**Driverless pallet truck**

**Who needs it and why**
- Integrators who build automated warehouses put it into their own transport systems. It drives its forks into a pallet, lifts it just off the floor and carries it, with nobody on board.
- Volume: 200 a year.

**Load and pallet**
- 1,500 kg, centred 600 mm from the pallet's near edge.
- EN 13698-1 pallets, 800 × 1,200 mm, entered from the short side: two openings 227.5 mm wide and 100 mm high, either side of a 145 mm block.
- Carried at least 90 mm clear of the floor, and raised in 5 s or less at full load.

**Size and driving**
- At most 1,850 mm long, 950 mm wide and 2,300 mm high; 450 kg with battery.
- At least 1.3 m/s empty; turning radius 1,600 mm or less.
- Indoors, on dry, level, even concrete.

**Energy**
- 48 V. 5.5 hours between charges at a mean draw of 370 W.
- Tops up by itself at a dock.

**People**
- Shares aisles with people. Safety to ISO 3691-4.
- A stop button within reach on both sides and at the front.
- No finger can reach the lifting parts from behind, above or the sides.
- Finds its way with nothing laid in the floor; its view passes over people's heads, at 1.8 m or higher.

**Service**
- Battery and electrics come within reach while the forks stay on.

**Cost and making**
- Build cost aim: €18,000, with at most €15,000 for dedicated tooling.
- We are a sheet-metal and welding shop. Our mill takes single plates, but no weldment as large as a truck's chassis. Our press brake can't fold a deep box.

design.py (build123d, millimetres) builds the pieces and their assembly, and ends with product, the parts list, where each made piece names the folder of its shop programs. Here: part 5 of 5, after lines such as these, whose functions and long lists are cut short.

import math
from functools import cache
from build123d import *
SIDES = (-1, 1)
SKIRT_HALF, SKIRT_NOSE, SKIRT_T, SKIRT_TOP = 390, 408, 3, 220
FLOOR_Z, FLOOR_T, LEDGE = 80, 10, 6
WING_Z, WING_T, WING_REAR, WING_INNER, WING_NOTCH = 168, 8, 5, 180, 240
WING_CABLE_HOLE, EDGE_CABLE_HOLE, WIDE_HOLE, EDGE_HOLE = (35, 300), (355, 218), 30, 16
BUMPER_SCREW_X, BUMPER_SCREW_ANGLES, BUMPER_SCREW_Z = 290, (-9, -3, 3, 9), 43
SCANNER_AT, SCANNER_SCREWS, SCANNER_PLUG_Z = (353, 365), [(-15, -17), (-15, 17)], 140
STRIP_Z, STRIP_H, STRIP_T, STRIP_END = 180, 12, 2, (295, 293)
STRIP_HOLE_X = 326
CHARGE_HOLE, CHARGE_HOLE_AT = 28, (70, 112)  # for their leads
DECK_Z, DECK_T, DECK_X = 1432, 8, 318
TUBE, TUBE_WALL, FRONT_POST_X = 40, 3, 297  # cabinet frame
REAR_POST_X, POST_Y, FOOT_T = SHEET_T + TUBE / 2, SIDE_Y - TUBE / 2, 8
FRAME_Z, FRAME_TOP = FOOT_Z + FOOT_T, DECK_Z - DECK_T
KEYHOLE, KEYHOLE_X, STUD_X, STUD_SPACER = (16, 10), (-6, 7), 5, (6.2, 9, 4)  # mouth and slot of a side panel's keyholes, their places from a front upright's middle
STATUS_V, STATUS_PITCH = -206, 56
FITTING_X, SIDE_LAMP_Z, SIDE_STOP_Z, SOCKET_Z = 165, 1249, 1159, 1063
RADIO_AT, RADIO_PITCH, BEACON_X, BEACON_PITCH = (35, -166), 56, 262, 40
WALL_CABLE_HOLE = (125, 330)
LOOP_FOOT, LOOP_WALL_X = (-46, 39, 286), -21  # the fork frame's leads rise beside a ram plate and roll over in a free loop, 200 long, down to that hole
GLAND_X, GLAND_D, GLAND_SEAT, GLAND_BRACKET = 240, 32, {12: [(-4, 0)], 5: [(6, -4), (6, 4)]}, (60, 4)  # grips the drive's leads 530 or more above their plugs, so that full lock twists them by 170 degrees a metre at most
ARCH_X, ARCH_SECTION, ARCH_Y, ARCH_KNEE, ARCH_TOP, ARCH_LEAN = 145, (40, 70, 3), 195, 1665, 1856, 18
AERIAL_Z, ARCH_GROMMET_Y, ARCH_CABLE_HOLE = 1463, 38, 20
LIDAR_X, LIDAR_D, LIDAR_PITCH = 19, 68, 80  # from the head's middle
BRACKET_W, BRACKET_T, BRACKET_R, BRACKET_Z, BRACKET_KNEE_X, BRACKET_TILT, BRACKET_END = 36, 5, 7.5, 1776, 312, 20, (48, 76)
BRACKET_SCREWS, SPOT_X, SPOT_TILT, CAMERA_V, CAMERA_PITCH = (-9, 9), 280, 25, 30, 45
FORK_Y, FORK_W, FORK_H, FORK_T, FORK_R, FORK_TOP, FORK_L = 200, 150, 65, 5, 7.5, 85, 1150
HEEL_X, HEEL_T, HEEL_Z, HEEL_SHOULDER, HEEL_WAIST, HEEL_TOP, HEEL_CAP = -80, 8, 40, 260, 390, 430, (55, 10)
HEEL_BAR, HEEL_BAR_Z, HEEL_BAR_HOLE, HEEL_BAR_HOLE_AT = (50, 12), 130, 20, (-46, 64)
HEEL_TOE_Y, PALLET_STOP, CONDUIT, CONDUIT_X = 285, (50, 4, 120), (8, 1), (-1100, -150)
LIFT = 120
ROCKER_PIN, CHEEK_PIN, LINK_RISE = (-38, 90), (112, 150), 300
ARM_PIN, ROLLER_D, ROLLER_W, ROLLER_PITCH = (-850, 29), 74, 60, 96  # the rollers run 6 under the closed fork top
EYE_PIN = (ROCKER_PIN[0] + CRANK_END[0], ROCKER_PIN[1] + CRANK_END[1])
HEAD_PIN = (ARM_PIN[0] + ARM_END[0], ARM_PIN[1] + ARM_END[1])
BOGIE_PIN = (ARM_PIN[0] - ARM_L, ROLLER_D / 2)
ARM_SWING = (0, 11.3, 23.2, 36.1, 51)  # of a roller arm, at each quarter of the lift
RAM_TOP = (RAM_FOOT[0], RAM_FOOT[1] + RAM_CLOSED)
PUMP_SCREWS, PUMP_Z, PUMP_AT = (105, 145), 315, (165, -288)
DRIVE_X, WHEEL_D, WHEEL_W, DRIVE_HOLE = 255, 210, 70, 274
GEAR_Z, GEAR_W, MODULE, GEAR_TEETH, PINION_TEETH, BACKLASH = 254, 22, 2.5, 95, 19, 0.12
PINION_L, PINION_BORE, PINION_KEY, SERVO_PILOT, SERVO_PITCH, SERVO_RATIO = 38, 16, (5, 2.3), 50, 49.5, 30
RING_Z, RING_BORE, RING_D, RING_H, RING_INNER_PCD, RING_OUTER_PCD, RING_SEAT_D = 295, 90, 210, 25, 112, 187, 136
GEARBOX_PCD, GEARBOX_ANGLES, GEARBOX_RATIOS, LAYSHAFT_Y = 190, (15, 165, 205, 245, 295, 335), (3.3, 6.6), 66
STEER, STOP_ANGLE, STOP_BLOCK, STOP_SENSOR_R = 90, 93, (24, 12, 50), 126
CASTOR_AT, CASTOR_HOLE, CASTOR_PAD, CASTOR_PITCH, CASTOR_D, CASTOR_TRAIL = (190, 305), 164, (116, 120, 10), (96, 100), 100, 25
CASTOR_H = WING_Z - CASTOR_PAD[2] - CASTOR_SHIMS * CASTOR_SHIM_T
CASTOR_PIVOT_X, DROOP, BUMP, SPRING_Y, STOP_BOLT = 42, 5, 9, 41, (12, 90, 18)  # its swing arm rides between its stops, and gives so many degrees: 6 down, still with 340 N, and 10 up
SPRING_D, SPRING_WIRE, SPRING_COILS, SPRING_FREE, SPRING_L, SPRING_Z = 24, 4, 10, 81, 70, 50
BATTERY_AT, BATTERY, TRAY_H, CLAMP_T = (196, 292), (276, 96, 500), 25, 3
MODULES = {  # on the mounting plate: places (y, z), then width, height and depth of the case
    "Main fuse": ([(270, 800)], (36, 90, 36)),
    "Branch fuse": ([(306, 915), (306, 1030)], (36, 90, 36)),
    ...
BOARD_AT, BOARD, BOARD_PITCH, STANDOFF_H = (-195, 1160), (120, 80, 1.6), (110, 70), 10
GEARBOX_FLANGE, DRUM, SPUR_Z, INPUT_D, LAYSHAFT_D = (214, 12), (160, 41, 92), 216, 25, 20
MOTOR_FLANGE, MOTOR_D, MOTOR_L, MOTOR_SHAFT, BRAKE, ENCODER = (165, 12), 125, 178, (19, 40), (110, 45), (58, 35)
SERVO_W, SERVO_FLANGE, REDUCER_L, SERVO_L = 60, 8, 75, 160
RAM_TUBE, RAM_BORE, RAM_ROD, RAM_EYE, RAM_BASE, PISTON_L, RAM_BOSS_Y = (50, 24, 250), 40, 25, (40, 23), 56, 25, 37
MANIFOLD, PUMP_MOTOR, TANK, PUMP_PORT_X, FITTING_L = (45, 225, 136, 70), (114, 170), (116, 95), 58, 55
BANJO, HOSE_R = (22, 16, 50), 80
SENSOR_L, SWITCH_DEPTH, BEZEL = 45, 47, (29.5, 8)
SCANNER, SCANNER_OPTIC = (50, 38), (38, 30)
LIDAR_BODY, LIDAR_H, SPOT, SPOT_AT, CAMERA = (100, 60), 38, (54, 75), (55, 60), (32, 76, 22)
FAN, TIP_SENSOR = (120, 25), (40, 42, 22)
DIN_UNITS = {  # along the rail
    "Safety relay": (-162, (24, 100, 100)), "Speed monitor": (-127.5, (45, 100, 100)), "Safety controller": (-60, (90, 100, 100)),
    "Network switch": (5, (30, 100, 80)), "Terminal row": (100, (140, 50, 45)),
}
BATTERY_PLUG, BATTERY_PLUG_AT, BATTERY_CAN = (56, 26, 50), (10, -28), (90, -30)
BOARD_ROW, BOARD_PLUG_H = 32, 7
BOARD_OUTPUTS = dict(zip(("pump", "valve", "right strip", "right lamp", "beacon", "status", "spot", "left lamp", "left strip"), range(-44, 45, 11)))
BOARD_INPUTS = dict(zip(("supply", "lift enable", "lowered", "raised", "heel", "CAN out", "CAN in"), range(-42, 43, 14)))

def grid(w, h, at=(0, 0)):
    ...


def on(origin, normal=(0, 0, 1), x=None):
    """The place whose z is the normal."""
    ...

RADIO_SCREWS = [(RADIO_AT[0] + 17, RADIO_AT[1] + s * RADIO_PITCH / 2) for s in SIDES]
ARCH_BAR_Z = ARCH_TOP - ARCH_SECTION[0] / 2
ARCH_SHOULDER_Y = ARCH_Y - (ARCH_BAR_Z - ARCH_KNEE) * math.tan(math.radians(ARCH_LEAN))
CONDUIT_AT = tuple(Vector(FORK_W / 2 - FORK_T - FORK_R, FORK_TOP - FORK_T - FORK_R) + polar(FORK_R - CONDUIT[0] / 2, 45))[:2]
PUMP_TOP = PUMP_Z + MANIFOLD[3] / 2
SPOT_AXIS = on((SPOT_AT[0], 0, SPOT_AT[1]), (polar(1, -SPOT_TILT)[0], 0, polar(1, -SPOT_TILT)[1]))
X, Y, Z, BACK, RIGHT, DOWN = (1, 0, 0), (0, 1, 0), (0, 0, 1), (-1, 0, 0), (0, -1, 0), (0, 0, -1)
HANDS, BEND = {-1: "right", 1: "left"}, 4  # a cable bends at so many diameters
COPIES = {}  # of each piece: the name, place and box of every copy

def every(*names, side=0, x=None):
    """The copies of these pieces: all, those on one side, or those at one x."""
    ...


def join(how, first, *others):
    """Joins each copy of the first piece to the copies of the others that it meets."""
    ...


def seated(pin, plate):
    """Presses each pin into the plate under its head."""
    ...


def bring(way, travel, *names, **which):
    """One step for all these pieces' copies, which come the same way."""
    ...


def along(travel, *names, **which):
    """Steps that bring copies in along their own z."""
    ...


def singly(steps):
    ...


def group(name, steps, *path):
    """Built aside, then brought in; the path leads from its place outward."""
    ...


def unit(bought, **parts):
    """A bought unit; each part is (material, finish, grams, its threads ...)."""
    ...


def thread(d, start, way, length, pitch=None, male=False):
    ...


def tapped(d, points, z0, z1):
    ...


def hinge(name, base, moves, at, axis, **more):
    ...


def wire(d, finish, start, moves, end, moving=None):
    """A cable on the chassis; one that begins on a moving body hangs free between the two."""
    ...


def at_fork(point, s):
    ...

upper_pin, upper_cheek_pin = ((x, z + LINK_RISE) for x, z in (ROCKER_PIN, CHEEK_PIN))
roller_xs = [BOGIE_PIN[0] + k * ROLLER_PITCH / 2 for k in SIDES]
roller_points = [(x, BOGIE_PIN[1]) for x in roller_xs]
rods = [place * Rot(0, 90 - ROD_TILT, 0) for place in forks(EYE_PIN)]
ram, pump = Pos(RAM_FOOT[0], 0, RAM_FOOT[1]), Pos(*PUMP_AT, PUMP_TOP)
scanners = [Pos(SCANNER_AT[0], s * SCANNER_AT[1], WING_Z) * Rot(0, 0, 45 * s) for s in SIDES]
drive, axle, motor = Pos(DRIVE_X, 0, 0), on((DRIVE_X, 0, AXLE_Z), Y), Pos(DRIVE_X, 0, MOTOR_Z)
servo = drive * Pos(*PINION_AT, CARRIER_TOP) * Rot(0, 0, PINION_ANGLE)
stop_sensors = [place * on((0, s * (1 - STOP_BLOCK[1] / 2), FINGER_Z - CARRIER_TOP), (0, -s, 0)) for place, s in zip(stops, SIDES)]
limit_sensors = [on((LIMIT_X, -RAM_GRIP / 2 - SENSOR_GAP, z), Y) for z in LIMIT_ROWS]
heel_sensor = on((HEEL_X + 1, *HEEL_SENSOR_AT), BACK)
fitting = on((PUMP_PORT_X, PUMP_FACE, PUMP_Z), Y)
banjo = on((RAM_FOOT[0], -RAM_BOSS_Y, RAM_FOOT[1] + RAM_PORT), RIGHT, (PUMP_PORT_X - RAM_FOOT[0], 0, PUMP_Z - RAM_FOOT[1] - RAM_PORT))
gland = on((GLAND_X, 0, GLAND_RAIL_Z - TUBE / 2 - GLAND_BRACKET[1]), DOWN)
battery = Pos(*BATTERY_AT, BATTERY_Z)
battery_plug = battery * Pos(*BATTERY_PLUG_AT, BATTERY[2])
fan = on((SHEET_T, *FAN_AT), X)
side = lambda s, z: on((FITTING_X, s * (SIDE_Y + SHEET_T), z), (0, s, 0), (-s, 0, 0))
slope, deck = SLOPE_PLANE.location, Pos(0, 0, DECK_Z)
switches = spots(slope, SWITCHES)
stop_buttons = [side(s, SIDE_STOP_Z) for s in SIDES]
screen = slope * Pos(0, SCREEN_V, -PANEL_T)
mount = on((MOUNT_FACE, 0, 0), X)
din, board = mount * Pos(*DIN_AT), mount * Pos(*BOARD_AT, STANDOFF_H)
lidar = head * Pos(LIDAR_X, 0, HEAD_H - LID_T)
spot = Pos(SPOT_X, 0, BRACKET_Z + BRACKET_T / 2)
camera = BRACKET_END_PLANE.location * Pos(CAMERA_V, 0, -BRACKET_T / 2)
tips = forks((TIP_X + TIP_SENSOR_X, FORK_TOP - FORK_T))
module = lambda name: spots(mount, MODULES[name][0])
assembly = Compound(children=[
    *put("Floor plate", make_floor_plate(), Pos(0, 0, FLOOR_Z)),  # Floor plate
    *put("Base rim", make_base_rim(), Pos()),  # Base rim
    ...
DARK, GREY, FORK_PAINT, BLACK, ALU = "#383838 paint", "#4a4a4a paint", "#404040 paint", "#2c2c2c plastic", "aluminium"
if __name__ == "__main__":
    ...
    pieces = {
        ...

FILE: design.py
        **unit("radio modem 24 V with whip aerial", Radio=("ABS", DARK, 180, tapped(4, [(x - RADIO_AT[0], y - RADIO_AT[1]) for x, y in RADIO_SCREWS], 0, 9))),
        **unit("WLAN rod aerial, M6 stem", Rod_aerial=("ABS", BLACK, 25, thread(6, (0, 0, 0), DOWN, 12, male=True))),
        **unit("mobile radio puck aerial, M12 stem", Puck_aerial=("ABS", BLACK, 70, thread(12, (0, 0, 0), DOWN, 8, male=True))),
        **unit("navigation lidar 10 W, 360 degrees, power over Ethernet", Lidar_body=(ALU, "black paint", 800, tapped(4, grid(LIDAR_PITCH, LIDAR_PITCH), -10, 0)), Lidar_window=("PC", "#e0141e plastic", 120)),
        **unit("LED warning spot lamp 24 V 6 W", Spot_lamp=(ALU, DARK, 350, tapped(6, [(0, 0)], 0, 11))),
        **unit("depth camera 4 W, power over Ethernet", Depth_camera=(ALU, DARK, 130, tapped(4, [(0, s * CAMERA_PITCH / 2) for s in SIDES], -8, 0))),
    }

    bodies = {
        "chassis": ["Floor plate-1"],
        "drive unit": every("Slewing inner ring", "Steering gear", "Steering gear screw", "Gearbox case", "Gearbox screw", "Motor seat", "Steering finger", "Finger screw", "Motor seat screw", "Traction motor housing", "Traction stator", "Traction brake", "Traction encoder", "Motor screw"),
        "drive wheel": every("Gearbox output", "Drive wheel centre", "Drive tyre", "Wheel screw"),
        "layshaft": every("Gearbox layshaft"),
        "traction rotor": every("Traction rotor", "Motor key", "Gearbox input"),
        "steering pinion": every("Servo output", "Pinion key", "Steering pinion", "Pinion washer", "Pinion screw with thread lock"),
        "servo rotor": every("Servo rotor"),
        "fan rotor": every("Fan rotor"),
        "cylinder": ["Cylinder barrel-1", "Hose banjo-1", "Banjo bolt-1"],
        "piston rod": every("Cylinder rod"),
        "rocker": every("Rocker crank", "Rocker hub", "Rocker tube", "Rocker tube plug", "Rocker bush", "Rocker pin", "Rocker pin screw", "Eye pin", "Eye circlip", "Locating sleeve")
        + every("Pivot bearing inner ring")[:2] + every("Floating sleeve")[:2],
        "fork frame": every("Fork", "Fork nose", "Pivot block", "Fork conduit", "Pallet stop", "Pallet stop plug", "Heel plate", "Heel rib", "Heel knee", "Heel side", "Heel bar", "Ram plate", "Heel cap", "Hoop", "Pivot pin", "Pivot shim", "Spring pin")
        + every("Heel side plug", "Heel grommet", "Heel shield", "Shield screw", "Tip sensor", "Tip sensor screw", "Heel sensor", "Heel sensor lock nut", "Heel pin", "Heel shim", "Heel circlip") + ["Ram pin-2", "Ram pin screw-2"],
    }
    joints = [
        hinge("steering", "chassis", "drive unit", (DRIVE_X, 0, RING_Z), Z, range=[-STEER, STEER]),
        hinge("steering pinion", "chassis", "steering pinion", servo.position, Z),
        hinge("servo rotor", "chassis", "servo rotor", servo.position, Z),
        hinge("traction", "drive unit", "drive wheel", axle.position, Y),
        hinge("layshaft", "drive unit", "layshaft", (DRIVE_X, LAYSHAFT_Y, SPUR_Z), Z),
        hinge("traction rotor", "drive unit", "traction rotor", motor.position, Z),
        hinge("fan", "chassis", "fan rotor", fan.position, X),
        hinge("cylinder foot", "chassis", "cylinder", ram.position, Y),
        {"name": "lift", "type": "slide", "on": "cylinder", "moves": "piston rod", "at": [RAM_TOP[0], 0, RAM_TOP[1]], "axis": Z, "range": [0, LIFT]},
        hinge("rocker", "chassis", "rocker", at_fork(CHEEK_PIN, 0), Y),
        hinge("heel", "rocker", "fork frame", at_fork(ROCKER_PIN, 0), Y),
    ]
    loops = [{"between": ["piston rod", "fork frame"], "at": at_fork(RAM_TOP, 0), "axis": Y}]
    wheels = [["traction", "Drive tyre-1"]]
    for s, hand in HANDS.items():
        link, rod, arm, bogie, castor = (f"{hand} {name}" for name in ("link", "rod", "arm", "bogie", "castor"))
        bodies |= {
            link: every("Upper link", "Link hub", "Link bush", "Link pin", "Link pin screw", side=s) + every("Pivot bearing inner ring", side=s)[-1:] + every("Floating sleeve", side=s)[-2:],
            rod: every("Push rod", "Rod head", "Rod yoke", "Rod stud", "Rod eye", "Rod adjuster", "Eye lock nut", "Rod lock nut", "Eye bush", "Eye shim", "Rod head bush", side=s),
            arm: every("Arm plate", "Arm hub", "Pivot bush", "Arm pin", "Arm circlip", "Bogie pin", "Bogie circlip", side=s),
            bogie: every("Bogie plate", "Bogie bush", "Roller axle", "Roller bearing inner ring", "Roller shim", side=s),
            castor: every("Castor fork", "Castor stop bolt", "Suspension spring", side=s),
            castor + " arm": every("Castor arm", side=s),
            castor + " wheel": every("Castor wheel", side=s),
        }
        joints += [
            hinge(link, "chassis", link, at_fork(upper_cheek_pin, s), Y),
            hinge(rod, "rocker", rod, at_fork(EYE_PIN, s), Y),
            hinge(arm, "fork frame", arm, at_fork(ARM_PIN, s), Y),
            hinge(bogie, arm, bogie, at_fork(BOGIE_PIN, s), Y, range=[0, ARM_SWING[-1]], holds_by="load", after={"lift": LIFT}),
            hinge(castor, "chassis", castor, (CASTOR_AT[0], s * CASTOR_AT[1], CASTOR_H), Z),
            hinge(hand + " suspension", castor, castor + " arm", (CASTOR_AT[0] + CASTOR_PIVOT_X, s * CASTOR_AT[1], CASTOR_D / 2), Y, range=[-DROOP, BUMP], holds_by="load"),  # it drops below ride height over a hollow in the floor
            hinge(castor + " wheel", castor + " arm", castor + " wheel", (CASTOR_AT[0] - CASTOR_TRAIL, s * CASTOR_AT[1], CASTOR_D / 2), Y),
        ]
        loops += [{"between": [link, "fork frame"], "at": at_fork(upper_pin, s), "axis": Y}, {"between": [rod, arm], "at": at_fork(HEAD_PIN, s), "axis": Y}]
        wheels += [[castor + " wheel", *every("Castor wheel", side=s)]]
        for point, end in zip(roller_points, ("rear", "front")):
            roller = f"{hand} {end} roller"
            bodies[roller] = every("Load roller", "Roller bearing outer ring", side=s, x=point[0])
            joints += [hinge(roller, bogie, roller, at_fork(point, s), Y)]
            wheels += [[roller, bodies[roller][0]]]

    cheeks = ("Left cheek", "Right cheek")
    joins = [
        *join("weld", "Floor plate", "Base rim", "Rear rim", "Cross beam", *cheeks, "Ram lug", "Pocket wall", "Skirt"),
        *join("weld", "Base rim", "Rear rim", "Cross beam", "Guard floor"),
        *join("weld", "Guard floor", "Rear rim", "Guard wall"),
        *join("weld", "Wing plate", *cheeks, "Pocket wall", "Sill", "Castor pad", "Skirt", "Battery tray"),
        *join("weld", "Drive plate", "Steering stop"),
        *join("weld", "Fork", "Fork nose", "Pivot block", "Fork conduit", "Pallet stop", "Heel plate", "Heel knee", "Heel side"),
        *join("weld", "Heel plate", "Heel rib", "Heel knee", "Heel side", "Heel bar", "Ram plate", "Heel cap", "Hoop", "Pallet stop"),
        *join("weld", "Heel cap", "Heel rib", "Heel side", "Ram plate"),
        *join("weld", "Heel bar", "Heel knee", "Ram plate"),
        *join("weld", "Rocker crank", "Rocker tube", "Rocker hub"),
        *join("weld", "Link hub", "Upper link"),
        *join("weld", "Rod yoke", "Push rod", "Rod head"),
        *join("weld", "Rod eye", "Rod stud"),
        *[[*every("Rod eye", side=s), "weld"] for s in SIDES],
        *join("weld", "Arm hub", "Arm plate"),
        *join("weld", "Rear upright", "Foot bar", "Side rail", "Cross rail"),
        *join("weld", "Front upright", "Foot bar", "Side rail", "Cross rail"),
        *join("press", "Side panel stud", "Left side panel", "Right side panel"),
        *join("press", "Rear wall", "Hood nut"),
        *join("press", "Pivot bearing outer ring", *cheeks),
        *join("press", "Pivot bearing inner ring", "Locating sleeve", "Floating sleeve"),
        *join("press", "Control panel", "Screen stud"),
        *join("weld", "Lifting pad", "Rear upright", "Cross rail"),
        *join("weld", "Gland bracket", "Cross rail"),
        *[j for strip in ("Arch", "Arch lining") for j in join("weld", strip, "Arch front", "Arch back", "Arch base")],
        *[j for face in ("Arch front", "Arch back") for j in join("weld", face, "Arch base", "Head plate")],
        *join("weld", "Head side", "Head plate", "Head front", "Lid block"),
        *join("weld", "Head front", "Head plate", "Lid block"),
        *[j for bush, *seats in (("Pivot", "Arm plate", "Arm hub"), ("Rocker", "Rocker crank", "Rocker hub"), ("Link", "Upper link", "Link hub"), ("Rod head", "Rod head"), ("Bogie", "Bogie plate")) for j in join("press", bush + " bush", *seats)],
        *[[bush, eye, "press"] for bush, eye in zip(every("Eye bush"), every("Rod eye"))],
        *join("press", "Roller axle", "Bogie plate", "Roller bearing inner ring"),  # the inner rings stand still: they are only a push fit, and the shims locate them
        *join("press", "Load roller", "Roller bearing outer ring"),
        *[j for pin, plate in (("Heel", "Heel rib"), ("Eye", "Rocker crank"), ("Arm", "Arm plate"), ("Bogie", "Arm plate")) for j in seated(pin + " pin", plate)],
        *join("snap", "Wall grommet", "Rear wall"),
        *join("snap", "Arch grommet", "Arch front"),
        *join("snap", "Pocket grommet", "Pocket wall"),
        *join("snap", "Peg grommet", "Front upright"),
        *join("snap", "Head grommet", "Arch"),
        *join("snap", "Deck grommet", "Deck"),
        *join("snap", "Wing plate", "Wing grommet", "Edge grommet"),
        *join("snap", "Floor grommet", "Floor plate"),
        *join("snap", "Heel grommet", "Heel bar"),
        *join("press", "Heel side", "Heel side plug"),
        *join("press", "Rocker tube", "Rocker tube plug"),
        *join("press", "Pallet stop", "Pallet stop plug"),
        *join("crimp", "Frame nut M5", "Side rail", "Cross rail"),
        *join("crimp", "Frame nut M6", "Rear upright", "Cross rail"),
        *join("crimp", "Skirt nut", "Skirt"),
        *join("crimp", "Limit bracket nut", "Limit bracket"),
        *join("crimp", "Panel nut", "Control panel"),
        *join("crimp", "Bracket nut", "Arch front"),
        *join("crimp", "Aerial nut", "Arch"),
        *join("press", "Spring pin", "Pivot block", "Pivot pin"),
        *[j for name in ("Heel", "Eye", "Arm", "Bogie") for j in join("snap", name + " circlip", name + " pin")],
        *join("snap", "DIN rail", *DIN_UNITS),
        *join("glue", "Corner light strip", "Skirt", "Corner light lens"),
        *join("press", "Battery plug", "Battery"),
        *join("glue", "Cover", "Grip cup", "Cover peg"),
    ]

    def roller_arm(s):
        """One fork's rollers, bogie, arm and rod, built aside and slid up into the fork."""
        hand, out, inward = HANDS[s], (0, s, 0), (0, -s, 0)
        plates, arms = every("Bogie plate", side=s), every("Arm plate", side=s)
        both_plates = lambda copies: [{"put": [copies[0]], "from": RIGHT, "travel": 20}, {"put": [copies[1]], "from": Y, "travel": 20}]
        rollers = [group(f"{hand} roller {k + 1}", [bring(Z, 80, "Load roller", side=s, x=x), along(20, "Roller bearing inner ring", "Roller bearing outer ring", side=s, x=x), bring(out, 90, "Roller axle", side=s, x=x), along(20, "Roller shim", side=s, x=x)], (0, 20, 0)) for k, x in enumerate(roller_xs)]
        bogie = group(hand + " bogie", [both_plates(plates)[:1], *rollers, both_plates(plates)[1:], along(15, "Bogie bush", side=s)], (0, 0, 80))
        rod = group(hand + " rod", [bring(Z, 30, "Push rod", side=s), bring(Z, 30, "Rod yoke", side=s), bring(BACK, 30, "Rod head", side=s), along(25, "Rod head bush", side=s),
                                    group(hand + " adjuster", [bring(Z, 30, "Rod adjuster", side=s), along(-40, "Rod lock nut", side=s)], Plane(rods[0]).z_dir * 40),
                                    group(hand + " rod eye", [both_plates(every("Rod eye", side=s)), along(-20, "Rod stud", side=s), along(-45, "Eye lock nut", side=s), along(25, "Eye bush", side=s)], Plane(rods[0]).z_dir * 40)], (0, 0, 50))
        return group(hand + " roller arm", [bring(Z, 30, "Arm hub", side=s), both_plates(arms), along(25, "Pivot bush", side=s), bogie, rod, along(125, "Arm pin", "Bogie pin", side=s), along(10, "Arm circlip", "Bogie circlip", side=s)], (60, 0, 0), (0, 0, -90))

    def upper_link(s):
        plates = every("Upper link", side=s)
        return group(HANDS[s] + " link", [bring(Z, 30, "Link hub", side=s), [{"put": [plates[k]], "from": way, "travel": 20} for k, way in enumerate((RIGHT, Y))], along(25, "Link bush", side=s)], (80, 0, 0))

    def sprung_castor(s):
        springs = [{"put": [copy], "from": way, "travel": 30} for copy, way in zip(every("Suspension spring", side=s), (RIGHT, Y))]
        return group(HANDS[s] + " castor", [bring(Z, 30, "Castor plate", "Castor fork", "Castor arm", "Castor wheel", side=s), springs, along(110, "Castor stop bolt", side=s), singly(bring(Z, 10, "Castor shim", side=s))], (0, 0, -160))

    def side_panel(s):
        steps = [bring(Z, 30, HANDS[s].title() + " side panel"), along(-20, "Side panel stud", side=s), along(20, "Side panel spacer", side=s), along(20, "Side panel nut", side=s)]
        steps += [along(20, "Side lamp base", "Side lamp lens", side=s), along(40, "Speaker" if s > 0 else "Charging socket"), along(15, "Side fitting screw", side=s)]
        return group(HANDS[s] + " side panel", steps + [along(55, "Side stop button body", "Side stop button head", side=s), along(50, "Side switch nut", side=s)], (KEYHOLE_X[0] - STUD_X, 0, 0), (0, 60 * s, 0))

    cranks = every("Rocker crank")
    ram_pin = lambda k: [{"put": [f"Ram pin-{k}"], "from": RIGHT, "travel": 60}, {"put": [f"Ram pin screw-{k}"], "from": RIGHT, "travel": 20}]
    order = sum([
        [{"put": ["Floor plate-1"]}], bring(DOWN, 50, "Base rim"), bring(DOWN, 50, "Cross beam"), bring(DOWN, 50, "Rear rim"), bring(DOWN, 30, "Guard floor"),
        bring(Z, 80, "Guard wall", *cheeks, "Ram lug", "Pocket wall"), bring(Z, 320, "Wing plate"), bring(Z, 80, "Sill"), bring(DOWN, 160, "Castor pad"), bring(Z, 420, "Skirt"), bring(Z, 320, "Battery tray"),
        along(20, "Skirt nut", "Wing grommet", "Edge grommet", "Floor grommet", "Pocket grommet"),
        along(25, "Pivot bearing outer ring", "Pivot bearing inner ring"), along(15, "Bearing cap"), along(20, "Bearing cap screw"), along(18, "Locating sleeve", "Floating sleeve"), bring(X, 280, "Bumper"), along(15, "Bumper screw"), *[sprung_castor(s) for s in SIDES], along(30, "Castor screw"),
        [{"put": every("Scanner body", "Scanner window", side=s), "path": [[80, 80 * s, 0]]} for s in SIDES], along(20, "Scanner screw"),
        *[bring((1, s, 0), 30, "Corner light strip", "Corner light lens", side=s) for s in SIDES], along(20, "Charging block", "Charging pad", "Charging pilot"), along(30, "Charging block screw"),
        bring(Z, 80, "Cylinder barrel", "Cylinder rod"), ram_pin(1),
        group("drive", [
            bring(Z, 30, "Drive plate"), bring(Z, 30, "Steering stop"),
            bring(Z, 60, "Slewing outer ring", "Slewing inner ring"), along(35, "Outer ring screw"), bring(DOWN, 60, "Steering gear"), along(60, "Steering gear screw"),
            bring(DOWN, 100, "Gearbox case", "Gearbox input", "Gearbox layshaft", "Gearbox output"), along(35, "Gearbox screw"), bring(RIGHT, 30, "Drive wheel centre", "Drive tyre"), along(55, "Wheel screw"),
            group("motor seat", [bring(Z, 30, "Motor seat"), bring(Z, 20, "Steering finger"), along(20, "Finger screw")], (0, 0, 50)), along(40, "Motor seat screw"),
            group("traction motor", [bring(Z, 30, "Traction motor housing", "Traction stator", "Traction rotor", "Traction brake", "Traction encoder"), along(10, "Motor key")], (0, 0, 60)), along(30, "Motor screw"),
            group("steering servo", [bring(Z, 30, "Servo case", "Servo stator", "Servo rotor", "Servo output", "Servo encoder"), along(10, "Pinion key")], (0, 0, 60)), along(25, "Servo screw"),
            bring(DOWN, 45, "Steering pinion"), along(10, "Pinion washer"), along(20, "Pinion screw with thread lock"), along(-15, "Steering sensor"), along(40, "Steering sensor lock nut"),
        ], (0, 0, 490)),
        along(45, "Drive plate screw"),
        group("power pack", [bring(Z, 30, "Pump manifold", "Pump motor", "Oil tank"), along(20, "Pump flange screw")], (0, -5, 0), (0, 0, 60), (0, -12, 0), (0, 0, 260)), along(40, "Power pack screw"), along(15, "Hose fitting", "Hose banjo"), along(30, "Banjo bolt"),
        group("cabinet frame", [bring(Z, 30, "Cross rail", x=REAR_POST_X), *[bring((0, s, 0), 30, "Rear upright", side=s) for s in SIDES], bring(X, 30, "Side rail"), bring(X, 30, "Front upright"), bring(X, 50, "Cross rail", x=FRONT_POST_X), bring(DOWN, 30, "Foot bar", "Gland bracket"),
                                bring(Z, 30, "Lifting pad"), along(15, "Frame nut M5", "Frame nut M6", "Peg grommet"), along(20, "Cable gland", "Gland nut")], (0, 0, 480)),
        singly(along(70, "Frame washer", "Frame screw")),
        group("rear wall", [bring(Z, 30, "Rear wall"), along(10, "Hood nut", "Wall grommet"), group("limit bracket", [bring(Z, 30, "Limit bracket"), along(15, "Limit bracket nut")], (20, 0, 0)), along(15, "Limit bracket screw"), along(-25, "Lift sensor"), along(35, "Lift sensor lock nut"), bring(X, 30, "Fan frame", "Fan rotor"), along(40, "Fan screw"), along(12, "Fan nut"),
                            bring(BACK, 20, "Left hood side", "Right hood side"), along(15, "Hood screw")], (-60, 0, 0)),
        along(10, "Rear wall washer"), along(20, "Rear wall screw"),
        group("fork frame", [
            bring(Z, 30, "Heel plate"), bring(DOWN, 60, "Fork"), bring(BACK, 110, "Fork nose"), bring(DOWN, 60, "Fork conduit"), bring(DOWN, 60, "Pivot block"), bring(X, 30, "Heel rib", "Heel knee", "Heel side", "Ram plate"), bring(X, 60, "Heel bar"), bring(Z, 30, "Heel cap", "Pallet stop"), bring(BACK, 30, "Hoop"),
            along(20, "Pallet stop plug", "Heel grommet"), bring(DOWN, 50, "Tip sensor"), along(15, "Tip sensor screw"), along(-15, "Heel sensor"), along(45, "Heel sensor lock nut"),
            *[roller_arm(s) for s in SIDES], bring(DOWN, 40, "Pivot shim"), *[bring((0, s, 0), 160, "Pivot pin", side=s) for s in SIDES], along(45, "Spring pin"),
            group("rocker", [bring(Z, 30, "Rocker tube"), *[[{"put": [cranks[k]], "from": way, "travel": 80}] for k, way in ((1, RIGHT), (0, RIGHT), (2, Y), (3, Y))], bring(BACK, 40, "Rocker hub"), along(25, "Rocker bush", "Rocker tube plug")], (0, 0, 10), (90, 0, 0)),
            *[upper_link(s) for s in SIDES], [{"put": every("Heel shim")[:4], "from": Z, "travel": 50}, {"put": every("Heel shim")[4:], "from": X, "travel": 50}], along(130, "Heel pin"), along(10, "Heel circlip"), bring(DOWN, 50, "Eye shim"), along(85, "Eye pin"), along(10, "Eye circlip"),
            along(20, "Heel side plug"), bring(X, 60, "Heel shield"), along(15, "Shield screw"),
        ], (0, 0, 58), (-280, 0, 0)),
        [{"put": ["Rocker pin-2"], "path": [[0, -78, 0], [-50, 0, 0], [0, 0, 480]]}], singly(along(78, "Rocker pin", side=-1) + along(78, "Link pin")), along(20, "Rocker pin screw", "Link pin screw"), ram_pin(2),
        bring(Z, 60, "Hood roof"), along(15, "Roof screw"),
        [{"put": ["Battery-1"], "path": [[0, 0, 46], [360, 0, 0]]}], bring(Z, 60, "Battery clamp"), along(20, "Battery clamp screw"),
        group("electrics", [bring(Z, 30, "Mounting plate"), bring(X, 20, *MODULES, "DIN rail"), along(15, "Module screw with thread lock", "Rail screw", "Standoff"), singly(bring(X, 20, *DIN_UNITS)), bring(X, 20, "IO board"), along(10, "Board screw")], (12, 0, 0), (0, 0, 750)),
        along(25, "Mounting plate screw"),
        group("deck", [
            bring(Z, 30, "Deck"), bring(Z, 20, "Beacon base", "Beacon lens", "Radio"), along(20, "Deck fitting screw", "Deck grommet"),
            group("control panel", [
                bring(Z, 30, "Control panel"), along(15, "Panel nut"), along(-20, "Screen stud"), along(-45, "Screen case", "Screen glass"), along(20, "Screen nut"),
                along(55, "Start button body", "Start button cap", "Reset button body", "Reset button cap", "Mode switch body", "Mode switch knob", "Key switch body", "Key switch barrel", "Key switch key", "Halt button body", "Halt button cap", "Panel stop button body", "Panel stop button head"),
                along(50, "Panel switch nut"), along(15, "Status lamp"), along(12, "Status lamp screw"),
            ], (0, 0, -30)), along(25, "Panel screw"),
        ], (0, 0, 260)),
        along(10, "Deck washer"), along(30, "Deck screw"),
        group("arch", [
            bring(Z, 30, "Arch base"), bring(Z, 30, "Arch back"), bring(X, 70, "Arch", "Arch lining"), bring(X, 30, "Arch front"), bring(Z, 30, "Head plate"), bring(Z, 30, "Head side"), bring(X, 30, "Head front"), bring(Z, 30, "Lid block"), along(15, "Bracket nut", "Aerial nut"), along(15, "Arch grommet", "Head grommet", "Rod aerial", "Puck aerial"),
            bring(X, 30, "Lamp bracket"), along(20, "Bracket screw"), along(20, "Spot lamp"), along(15, "Spot lamp screw"), along(-20, "Depth camera"), along(15, "Camera screw"),
            group("lidar", [bring(Z, 30, "Head lid"), bring(DOWN, 45, "Lidar body", "Lidar window"), along(15, "Lidar screw"), bring(Z, 20, "Guard foot"), bring(Z, 20, "Guard post"), along(15, "Guard post screw"), bring(Z, 20, "Lidar guard"), along(15, "Guard screw")], (0, 0, 160)),
            along(15, "Lid screw"),
        ], (0, 0, 130)),
        along(20, "Arch screw"),
        *[side_panel(s) for s in SIDES], along(10, "Side panel washer"), along(25, "Side panel screw"),
        [{"put": ["Battery plug-1"], "path": [[0, 0, 40], [250, 0, 0]]}],
        group("cover", [bring(Z, 30, "Cover"), bring(BACK, 100, "Grip cup", "Cover peg")], (130, 0, 0)), along(90, "Cover washer"), along(90, "Cover screw"),
    ], [])
    lifted = lambda k: {"move": {"lift": k * LIFT / 4, "left bogie": ARM_SWING[k], "right bogie": ARM_SWING[k]}, "seconds": 0.35, "steady": True}
    steered = lambda angle: {"steering": angle, "left castor": 0.8 * angle, "right castor": 0.8 * angle}  # the castors have no drive: they trail

    def stud(name, u, v, k=0, way=Z):
        (y, z), deep = MODULES[name][0][k], MODULES[name][1][2]
        return mount * on(Vector(y + u, z + v, deep if way == Z else deep - 5) + (Vector() if way == Z else Vector(way) * 7), way)

    def plug(name, u, edge, k=0, proud=8):
        (y, z), high = MODULES[name][0][k], MODULES[name][1][1]
        return mount * on((y + u, z + edge * (high / 2 + proud), 16), (0, edge, 0))

    def rail_plug(name, u, edge, v):
        at, (_, high, deep) = DIN_UNITS[name]
        return din * (on((at + u, edge * high / 2, v), (0, edge, 0)) if edge else Pos(at + u, v, deep))

    coil = lambda name, k=0: plug(name, 0, -1, k, 0)
    post = lambda s: battery_plug * Pos(s * BATTERY_PLUG[0] / 4, 0, BATTERY_PLUG[2])
    battery_can = battery * Pos(*BATTERY_CAN, BATTERY[2] + 16)
    resistor_end = lambda s: module("Precharge resistor")[0] * Pos(s * 15, 0, MODULES["Precharge resistor"][1][2])
    sleeve = lambda dx, dz: on((CHARGE_HOLE_AT[0] + dx, SKIRT_HALF - SKIRT_T - 3, CHARGE_HOLE_AT[1] + dz), RIGHT)
    in_gland = lambda d, k=0: gland * on((*GLAND_SEAT[d][k], GLAND_D), DOWN)
    scanner_lead = lambda k: scanners[k] * on((-SCANNER[0] / 2 - 6, 0, SCANNER_PLUG_Z - WING_Z), BACK)
    at_wall = lambda dz: on((LOOP_WALL_X + dz, WALL_CABLE_HOLE[0], WALL_CABLE_HOLE[1] + dz + 4 * BEND), DOWN)
    to_loop = lambda dx, dy: f"x{LOOP_FOOT[0] + dx},y{LOOP_FOOT[1] + dy},z200 z{LOOP_FOOT[2]}"
    output = lambda name: board * Pos(BOARD_OUTPUTS[name], BOARD_ROW, BOARD[2] + BOARD_PLUG_H)
    inlet = lambda name: board * Pos(BOARD_INPUTS[name], -BOARD_ROW, BOARD[2] + BOARD_PLUG_H)
    behind = lambda place, depth=0: place * on((0, 0, -depth), DOWN)
    pump_post = lambda s: Pos(PUMP_AT[0] + 25 * s, PUMP_AT[1], PUMP_TOP + PUMP_MOTOR[1] + 16)
    socket = lambda u, v: behind(side(-1, SOCKET_Z) * Pos(u, v), 30)
    safety, terminals = (lambda u, edge, v: rail_plug("Safety controller", u, edge, v)), (lambda u, edge: rail_plug("Terminal row", u, edge, 20))
    monitor, relay = (lambda u, edge, v: rail_plug("Speed monitor", u, edge, v)), (lambda edge, v: rail_plug("Safety relay", 0, edge, v))
    down_leg = lambda s, x: f"x{x},y{s * ARCH_SHOULDER_Y},z{ARCH_BAR_Z} y{s * ARCH_Y},z{ARCH_KNEE} z{FRAME_TOP - 15}"
    along_fork = lambda s: f"x{CONDUIT_X[0] - 14},y{s * (FORK_Y - CONDUIT_AT[0])},z{CONDUIT_AT[1]} x{CONDUIT_X[1] + 10} x-90,z40 x-36 y{s * 98} z72"
    through_bar = lambda dx, dy: f"x{HEEL_BAR_HOLE_AT[0] + dx},y{HEEL_BAR_HOLE_AT[1] + dy} z{HEEL_BAR_Z + 15}"
    hose_up, hose_corner = Plane(banjo).x_dir, Vector(PUMP_PORT_X, -RAM_BOSS_Y - BANJO[1] / 2, PUMP_Z)
    hose = [("cylinder", (banjo * Pos(BANJO[2], 0, BANJO[1] / 2)).position, hose_up), ("cylinder", hose_corner - hose_up * HOSE_R, hose_up),
            ("chassis", hose_corner - Vector(Y) * HOSE_R, RIGHT), ("chassis", (fitting * Pos(0, 0, FITTING_L)).position, RIGHT)]
    PLUS, MINUS, POWER, SIGNAL, STOP, DATA = "red rubber", "black rubber", "orange rubber", "grey rubber", "yellow rubber", "green rubber"

    # Supply
    #   48 V, 80 A: battery, its plug (the disconnect), main fuse, two main contactors in series (16 mm2), then
    #     traction drive (40 A, 100 A peak): traction motor
    #     15 A branch fuse and steering drive (6 A, 18 A peak): steering servo and the two end sensors
    #     pump contactor: pump motor (25 A). All return through the minus bar.
    #     The first main contactor closes a second early, and the resistor across the other charges the drives with 1 A at most.
    #   48 V, 30 A, charging (6 mm2): from behind the main fuse through a 40 A fuse and a charging contactor each to the skirt's pads and to the
    #     shrouded side socket. The dock's or the charger's 24 V at a pilot contact works that contactor's coil, so pads and socket are dead without it.
    #     The socket's plug switch opens as a plug goes in, live or dead: the safety controller then holds torque off and the brake on, until it is out and reset is pressed.
    #   24 V, 8 A: converter, fed behind the main fuse through a 15 A branch fuse and turned on by the key switch, to the fused terminals, then
    #     computer (1.5 A): screen, speaker, radio, aerials; through the network switch, the safety controller's data, and data and power of lidar and depth camera
    #     safety controller (2 A): three stop buttons, bumper, two scanners, two tip sensors, mode, start, reset and halt buttons, the socket's plug switch, both charging contactors' feedback;
    #       its outputs hold both main contactors, the drives' safe torque off and the safety relay
    #       safety relay: one circuit lies in the brake's lead, the other feeds pump contactor and lowering valve, so a stop drops the brake and halts the lift
    #       speed monitor: both encoders pass through it to their drives. It picks the scanners' fields by speed and steering angle,
    #         and trips above 0.3 m/s forks first, or above 1.5 m/s ahead, falling with the steering angle to 0.3 m/s at 90 degrees
    #       A stop first ramps the drive down at 2 m/s2 (1.2 laden), under the monitor's watch; then torque goes off and the brake falls.
    #     logic of both drives (1.3 A), which stays on in a stop; the traction drive's 24 V brake output
    #     IO board (2 A): pump contactor, lowering valve, lamps, strips, beacon, spot; lift and heel sensors
    #     fan (0.2 A)
    #   CAN: computer, IO board, steering drive, traction drive, battery.
    # Plus and minus run as single cores on the 48 V side; every other cable holds all the cores of its unit.
    # Fixed runs are tied to the frame and to the holes in the mounting plate; the ties are left out
    cables = [
        {"d": 12, "finish": MINUS, "through": [[body, list(point), list(way)] for body, point, way in hose]},
        wire(12, POWER, in_gland(12), "z1242 y z x", plug("Traction drive", 10, -1), ("drive unit", motor * Pos(-80, 0, MOTOR_L + 8), "")),
        wire(5, POWER, in_gland(5), "z1236 x174 z y x", relay(-1, 68), ("drive unit", motor * Pos(-30, 30, MOTOR_L + BRAKE[1] + 12), "")),
        wire(5, DATA, in_gland(5, 1), "z1218 y-126 z1056 y x z", monitor(12, -1, 68), ("drive unit", motor * Pos(0, 0, MOTOR_L + BRAKE[1] + ENCODER[1] + 12), "")),
        wire(8, PLUS, post(1), "z y336 x y", stud("Main fuse", 0, -30)),
        wire(8, MINUS, post(-1), "z x y", stud("Minus bar", 75, 0)),
        wire(8, PLUS, stud("Main fuse", 0, 30), "x264 z894 y z x", stud("Main contactor", 0, 20)),
        wire(8, PLUS, stud("Main contactor", 0, -20), "y", stud("Main contactor", 0, -20, 1)),
        wire(8, PLUS, stud("Main contactor", 0, 20, 1, Y), "z x180 y x", plug("Traction drive", -40, -1)),
        wire(8, PLUS, stud("Main contactor", 0, 20, 1), "y", stud("Pump contactor", 0, 20)),
        wire(8, PLUS, pump_post(1), "y-354 z684 y z x", stud("Pump contactor", 0, -20)),
        wire(8, MINUS, pump_post(-1), "z y x", stud("Minus bar", -75, 0)),
        wire(8, MINUS, stud("Minus bar", 25, 0), "x132 y z x", plug("Traction drive", -65, -1)),
        wire(7, PLUS, stud("Main contactor", 0, 20, 1, BACK), "z918 y z x", stud("Branch fuse", 0, -30, 1)),
        wire(4, PLUS, stud("Branch fuse", 0, 30, 1), "y102 x y z", plug("Steering drive", 45, 1)),
        wire(4, MINUS, stud("Minus bar", -25, 0), "x102 z x y", plug("Steering drive", -36, -1)),
        wire(3, PLUS, resistor_end(-1), "x y z", stud("Main contactor", 0, -20, 1, BACK)),
        wire(3, PLUS, resistor_end(1), "y90 z x y", stud("Main contactor", 0, 20, 1, X)),
        wire(7, POWER, servo * Pos(12, 0, SERVO_L + 36), "z x y", plug("Steering drive", 18, -1)),
        wire(5, DATA, servo * Pos(-12, 0, SERVO_L + 36), "z558 x78 y-6 z930 y x z", monitor(-12, -1, 68)),
        wire(4, DATA, monitor(12, -1, 44), "z1050 y x126 z x", plug("Traction drive", 60, -1)),
        wire(4, DATA, monitor(-12, -1, 44), "x60 y x102 z x", plug("Steering drive", 4, -1)),
        wire(4, POWER, relay(-1, 44), "z x126 y x", plug("Traction drive", 40, -1)),
        wire(4, STOP, relay(1, 68), "x y z", inlet("lift enable")),
        wire(4, STOP, relay(0, -24), "y", safety(-36, 0, -24)),
        wire(4, STOP, monitor(0, 0, -6), "y", safety(-12, 0, -6)),
        wire(4, SIGNAL, behind(stop_sensors[1], SENSOR_L), "x102 z y x", plug("Steering drive", -8, -1)),
        wire(4, SIGNAL, behind(stop_sensors[0], SENSOR_L), "y x60 z780 x108 z x", plug("Steering drive", -20, -1)),
        wire(7, PLUS, stud("Main fuse", 0, 30, 0, X), "y372 x138 z y x", stud("Charging fuse", 0, -30)),
        wire(6, PLUS, stud("Charging fuse", 0, 30, 0, BACK), "y258 z1398 y x z", stud("Charging contactor", 0, 20)),
        wire(6, PLUS, stud("Charging fuse", 0, 30), "x156 y,z x", stud("Charging contactor", 0, 20, 1)),
        wire(6, PLUS, socket(0, 7), "y z x", stud("Charging contactor", 0, -20, 1)),
        wire(6, MINUS, socket(0, -6), "x y z", stud("Minus bar", -50, 0)),
        wire(3, SIGNAL, socket(-8, 0), "y x z", coil("Charging contactor", 1)),
        wire(4, STOP, socket(8, 0), "y-84 z x y", safety(-24, 1, 50)),
        wire(3, STOP, plug("Charging contactor", 12, -1, 1, 0), "z y x", safety(-12, 1, 50)),
        wire(6, PLUS, sleeve(-6, -4), "x29,y299 z684 x y z", stud("Charging contactor", 0, -20)),
        wire(6, MINUS, sleeve(6, -4), "x38,y294 z672 y x z", stud("Minus bar", 50, 0)),
        wire(3, SIGNAL, sleeve(0, 7), "y360 x37,y306 z240 y336 z684 x z1266 y z", coil("Charging contactor")),
        wire(3, STOP, plug("Charging contactor", 12, -1, 0, 0), "z1272 x z1248 y z", safety(12, 1, 50)),
        wire(4, PLUS, stud("Main fuse", 0, 30, 0, BACK), "z x114 y x", stud("Branch fuse", 0, -30)),
        wire(4, PLUS, stud("Branch fuse", 0, 30), "y264 x z894 y z", plug("Converter", 30, -1)),
        wire(4, MINUS, stud("Minus bar", 0, 0), "x102 z x y", plug("Converter", 50, -1)),
        wire(4, SIGNAL, plug("Traction drive", 30, 1), "z y252 x102 y x", terminals(40, -1)),
        wire(4, SIGNAL, plug("Steering drive", 15, 1), "z1068 x102 y x z", terminals(20, -1)),
        wire(6, SIGNAL, plug("Converter", 50, 1), "z1080 y66 x120 y x z", terminals(-60, -1)),
        wire(4, SIGNAL, plug("Computer", 90, -1), "z1236 y x102 z x", terminals(-40, 1)),
        wire(4, SIGNAL, safety(36, -1, 20), "z1086 y z", terminals(-40, -1)),
        wire(4, SIGNAL, rail_plug("Network switch", 0, 1, 20), "y z", terminals(-60, 1)),
        wire(4, SIGNAL, inlet("supply"), "x102 z1092 y x z", terminals(-20, -1)),
        wire(4, SIGNAL, fan * on((FAN[0] / 2, 30, 14), X), "y30 x60 z1074 y x102 z x", terminals(0, -1)),
        wire(4, DATA, inlet("CAN in"), "x102 z x y", plug("Computer", -90, -1)),
        wire(4, DATA, inlet("CAN out"), "x120 y-108 z x y", plug("Steering drive", -30, 1)),
        wire(4, DATA, plug("Steering drive", 30, 1), "z1074 y z", plug("Traction drive", -60, 1)),
        wire(4, DATA, battery_can, "y x132 z x", plug("Traction drive", 60, 1)),
        wire(5, DATA, rail_plug("Network switch", 0, 0, 24), "z y18 x y", plug("Computer", 60, -1)),
        wire(4, DATA, safety(24, 0, -24), "y x", rail_plug("Network switch", 0, 0, -24)),
        wire(4, STOP, coil("Main contactor"), "y138 x132 z1056 y x z", safety(36, -1, 44)),
        wire(4, STOP, coil("Main contactor", 1), "y96 z840 x138 z y x", safety(24, -1, 44)),
        wire(4, STOP, plug("Traction drive", -30, 1), "z1086 x y z", safety(36, -1, 68)),
        wire(4, STOP, plug("Steering drive", 0, 1), "z1074 y-114 z1038 x102 z1086 x y z", safety(-36, -1, 16)),
        wire(4, STOP, behind(stop_buttons[0], SWITCH_DEPTH), "x60 z y x", safety(-36, 1, 50)),
        wire(4, STOP, behind(stop_buttons[1], SWITCH_DEPTH), "x60 z y x", safety(36, 1, 50)),
        wire(4, STOP, behind(switches[6], SWITCH_DEPTH), "x270 y174 z1266 x174 y z x", safety(36, 0, 30)),
        wire(4, STOP, on((STRIP_HOLE_X, -SKIRT_HALF - LEDGE, BUMPER_SCREW_Z), Y), f"y-300 x358,y-260 y{-EDGE_CABLE_HOLE[1]} z354 x60 z930 y-90 z1062 y z x", safety(-24, -1, 44)),

        wire(5, STOP, scanner_lead(0), f"x352,y-286,z124 y{-EDGE_CABLE_HOLE[1]} z270 x24 y-132 z684 x72 z1080 y x z", safety(-36, -1, 68)),
        wire(5, STOP, scanner_lead(1), f"x352,y286,z124 y{EDGE_CABLE_HOLE[1]} z258 x162 z930 x y z", safety(12, -1, 68)),
        wire(4, SIGNAL, behind(switches[0], SWITCH_DEPTH), "x252 z1272 x y z", safety(-12, 0, 30)),
        wire(4, SIGNAL, behind(switches[1], SWITCH_DEPTH), "x270 z1266 x y z", safety(-24, 0, 30)),
        wire(4, SIGNAL, behind(switches[2], SWITCH_DEPTH), "x y z", safety(-36, 0, 30)),
        wire(4, SIGNAL, behind(switches[3], SWITCH_DEPTH), "x252 z1416 y x132 z1092 x z", plug("Converter", -50, 1)),
        wire(4, SIGNAL, behind(switches[4], SWITCH_DEPTH), "x270 z1266 x y z", safety(12, 0, 30)),
        wire(4, SIGNAL, behind(switches[5], SWITCH_DEPTH), "x y z", safety(24, 0, 30)),
        wire(6, DATA, behind(screen, 35), "x264 y-72 z x y", plug("Computer", -20, -1)),
        wire(4, SIGNAL, behind(side(1, SOCKET_Z), 30), "y330 x z1230 y z", plug("Computer", 76, -1)),
        wire(4, DATA, behind(deck * Pos(RADIO_SCREWS[0][0], RADIO_AT[1])), "x102 y x z", plug("Computer", -90, 1)),
        wire(3, MINUS, behind(Pos(ARCH_X, 0, DECK_Z)), "z x", plug("Computer", 0, 1)),
        wire(3, MINUS, on((ARCH_X, 12 - ARCH_Y - ARCH_SECTION[0] / 2, AERIAL_Z), Y), "z y x", plug("Computer", -60, 1)),
        wire(3, MINUS, on((ARCH_X, ARCH_Y + ARCH_SECTION[0] / 2 - 12, AERIAL_Z), RIGHT), "z y x", plug("Computer", 60, 1)),
        wire(6, DATA, lidar * on((-LIDAR_X, 0, -LIDAR_BODY[1] - 12), DOWN), f"z{ARCH_BAR_Z - 5} {down_leg(-1, ARCH_X + 8)} z1398 x204 y z x", rail_plug("Network switch", 0, 0, -8)),
        wire(4, MINUS, camera * on((-CAMERA[0] / 2, 26, -CAMERA[2] / 2), BACK), f"x290,y{ARCH_GROMMET_Y},z{BRACKET_Z} x225 x200,z{ARCH_BAR_Z - 3} x{ARCH_X - 8} {down_leg(1, ARCH_X - 8)} y x198 z1224 x156 z x", rail_plug("Network switch", 0, 0, 8)),
        wire(4, MINUS, behind(spot * SPOT_AXIS, SPOT[1] / 2), f"x240,y{ARCH_GROMMET_Y},z{ARCH_BAR_Z + 3} x{ARCH_X + 8} {down_leg(1, ARCH_X + 8)} z1404 y x90 z x", output("spot")),
        wire(4, SIGNAL, behind(deck * Pos(BEACON_X, 0)), "z1386 x96 y-120 z y x", output("beacon")),
        wire(4, SIGNAL, behind(slope * Pos(0, STATUS_V)), "y-108 x90 z y x", output("status")),
        wire(4, SIGNAL, behind(side(-1, SIDE_LAMP_Z)), "x96 z y x", output("right lamp")),
        wire(4, SIGNAL, behind(side(1, SIDE_LAMP_Z)), "y366 x90 y z x", output("left lamp")),
        wire(4, SIGNAL, on((STRIP_HOLE_X, -SKIRT_HALF, STRIP_Z + STRIP_H / 2), Y), "y-366 z366 y-330 z1050 x y z", output("right strip")),
        wire(4, SIGNAL, on((STRIP_HOLE_X, SKIRT_HALF, STRIP_Z + STRIP_H / 2), RIGHT), "y366 x358 y234 z276 y126 x y30 z1104 y-108 z y", output("left strip")),
        wire(4, SIGNAL, coil("Pump contactor"), "y-294 z1158 x120 y x z", output("pump")),
        wire(4, SIGNAL, on((MANIFOLD[1] + 50, PUMP_AT[1], PUMP_Z), X), "y-336 z690 x z y", output("valve")),
        wire(4, SIGNAL, behind(limit_sensors[0], SENSOR_L), "y-102 z540 x90 z1092 y z x", inlet("lowered")),
        wire(4, SIGNAL, behind(limit_sensors[1], SENSOR_L), "y-102 z678 x z1092 y z", inlet("raised")),
        wire(4, SIGNAL, at_wall(-5), "x24 y90 z684 y x96 z x", inlet("heel"), ("fork frame", heel_sensor * on((4.5, 0, 7 - SENSOR_L), X), f"{through_bar(5, 0)} {to_loop(-5, 0)}")),
        wire(4, SIGNAL, at_wall(5), "x24 z684 x72 y z930 x z", safety(-12, -1, 68), ("fork frame", tips[0] * on((TIP_SENSOR[0] / 2, 0, -10), X), f"{along_fork(-1)} {through_bar(-2, -4)} {to_loop(5, -5)}")),
        wire(4, SIGNAL, at_wall(0), "x60 y90 z930 y48 z1056 x y z", safety(0, -1, 44), ("fork frame", tips[1] * on((TIP_SENSOR[0] / 2, 0, -10), X), f"{along_fork(1)} {through_bar(-2, 4)} {to_loop(0, 5)}")),
    ]

    product = {
        "name": "Autonomous pallet truck",
        "yearly": 200,
        "pieces": pieces,
        "bodies": bodies,
        "joins": joins,
        "joints": joints,
        "loops": loops,
        "stops": [
            *[{"joint": hand + " suspension", "at": end, "between": [*every("Castor arm", side=s), every(piece, side=s)[0]]} for s, hand in HANDS.items() for end, piece in ((-DROOP, "Castor stop bolt"), (BUMP, "Castor fork"))],
            *[{"joint": "lift", "at": end, "between": ["Cylinder rod-1", "Cylinder barrel-1"]} for end in (0, LIFT)],
        ],
        "couples": [
            {"follows": "steering pinion", "drive": "steering", "ratio": -GEAR_TEETH / PINION_TEETH, "between": ["Steering pinion-1", "Steering gear-1"]},
            {"follows": "servo rotor", "drive": "steering pinion", "ratio": SERVO_RATIO, "between": ["Servo rotor-1", "Servo output-1"], "unit": True},
            {"follows": "layshaft", "drive": "traction", "ratio": GEARBOX_RATIOS[1], "between": ["Gearbox layshaft-1", "Gearbox output-1"], "unit": True},
            {"follows": "traction rotor", "drive": "layshaft", "ratio": -GEARBOX_RATIOS[0], "between": ["Gearbox input-1", "Gearbox layshaft-1"], "unit": True},
        ],
        "springs": [{"copy": copy, "from": [f"{hand} castor arm", list(seat.position)], "to": [f"{hand} castor", list(seat.position + (0, 0, SPRING_L))]}
                    for s, hand in HANDS.items() for copy, seat, _ in COPIES["Suspension spring"] if seat.position.Y * s > 0],
        "drives": [
            {"joint": "traction", "by": ["Traction stator-1", "Traction rotor-1"], "rated": 95, "peak": 240, "speed": 820, "brake": True},
            {"joint": "steering", "by": ["Servo stator-1", "Servo rotor-1"], "rated": 80, "peak": 200, "speed": 90},
            {"joint": "lift", "by": ["Cylinder barrel-1", "Cylinder rod-1"], "rated": 18000, "peak": 20000, "speed": 35, "brake": True},
        ],
        "tools": [{"on": f"Fork-{k + 1}", "at": [HEEL_X - PALLET_STOP[0] - 600, s * FORK_Y, FORK_TOP], "payload_kg": 750} for k, s in enumerate(SIDES)],
        "carries": [{"on": every("Fork"), "newtons": 14715}],
        "rolls": {"along": X, "wheels": wheels, "driven_by": "traction"},
        "cables": cables,
        "order": order,
        "show": [
            {"light": True, "move": {"traction": -270}, "seconds": 1.3},
            *[lifted(k) for k in (1, 2, 3, 4)],
            {"move": {"traction": 180}, "seconds": 1.4},
            {"move": steered(70), "seconds": 0.8},
            {"move": steered(0), "seconds": 0.8},
            *[lifted(k) for k in (3, 2, 1, 0)],
        ],
        "spec": {"size": [1665, 855, 2065], "grams": 400000, "volts": 48, "watts": 370, "run_hours": 5.5, "use": "vehicle, indoor"},
    }
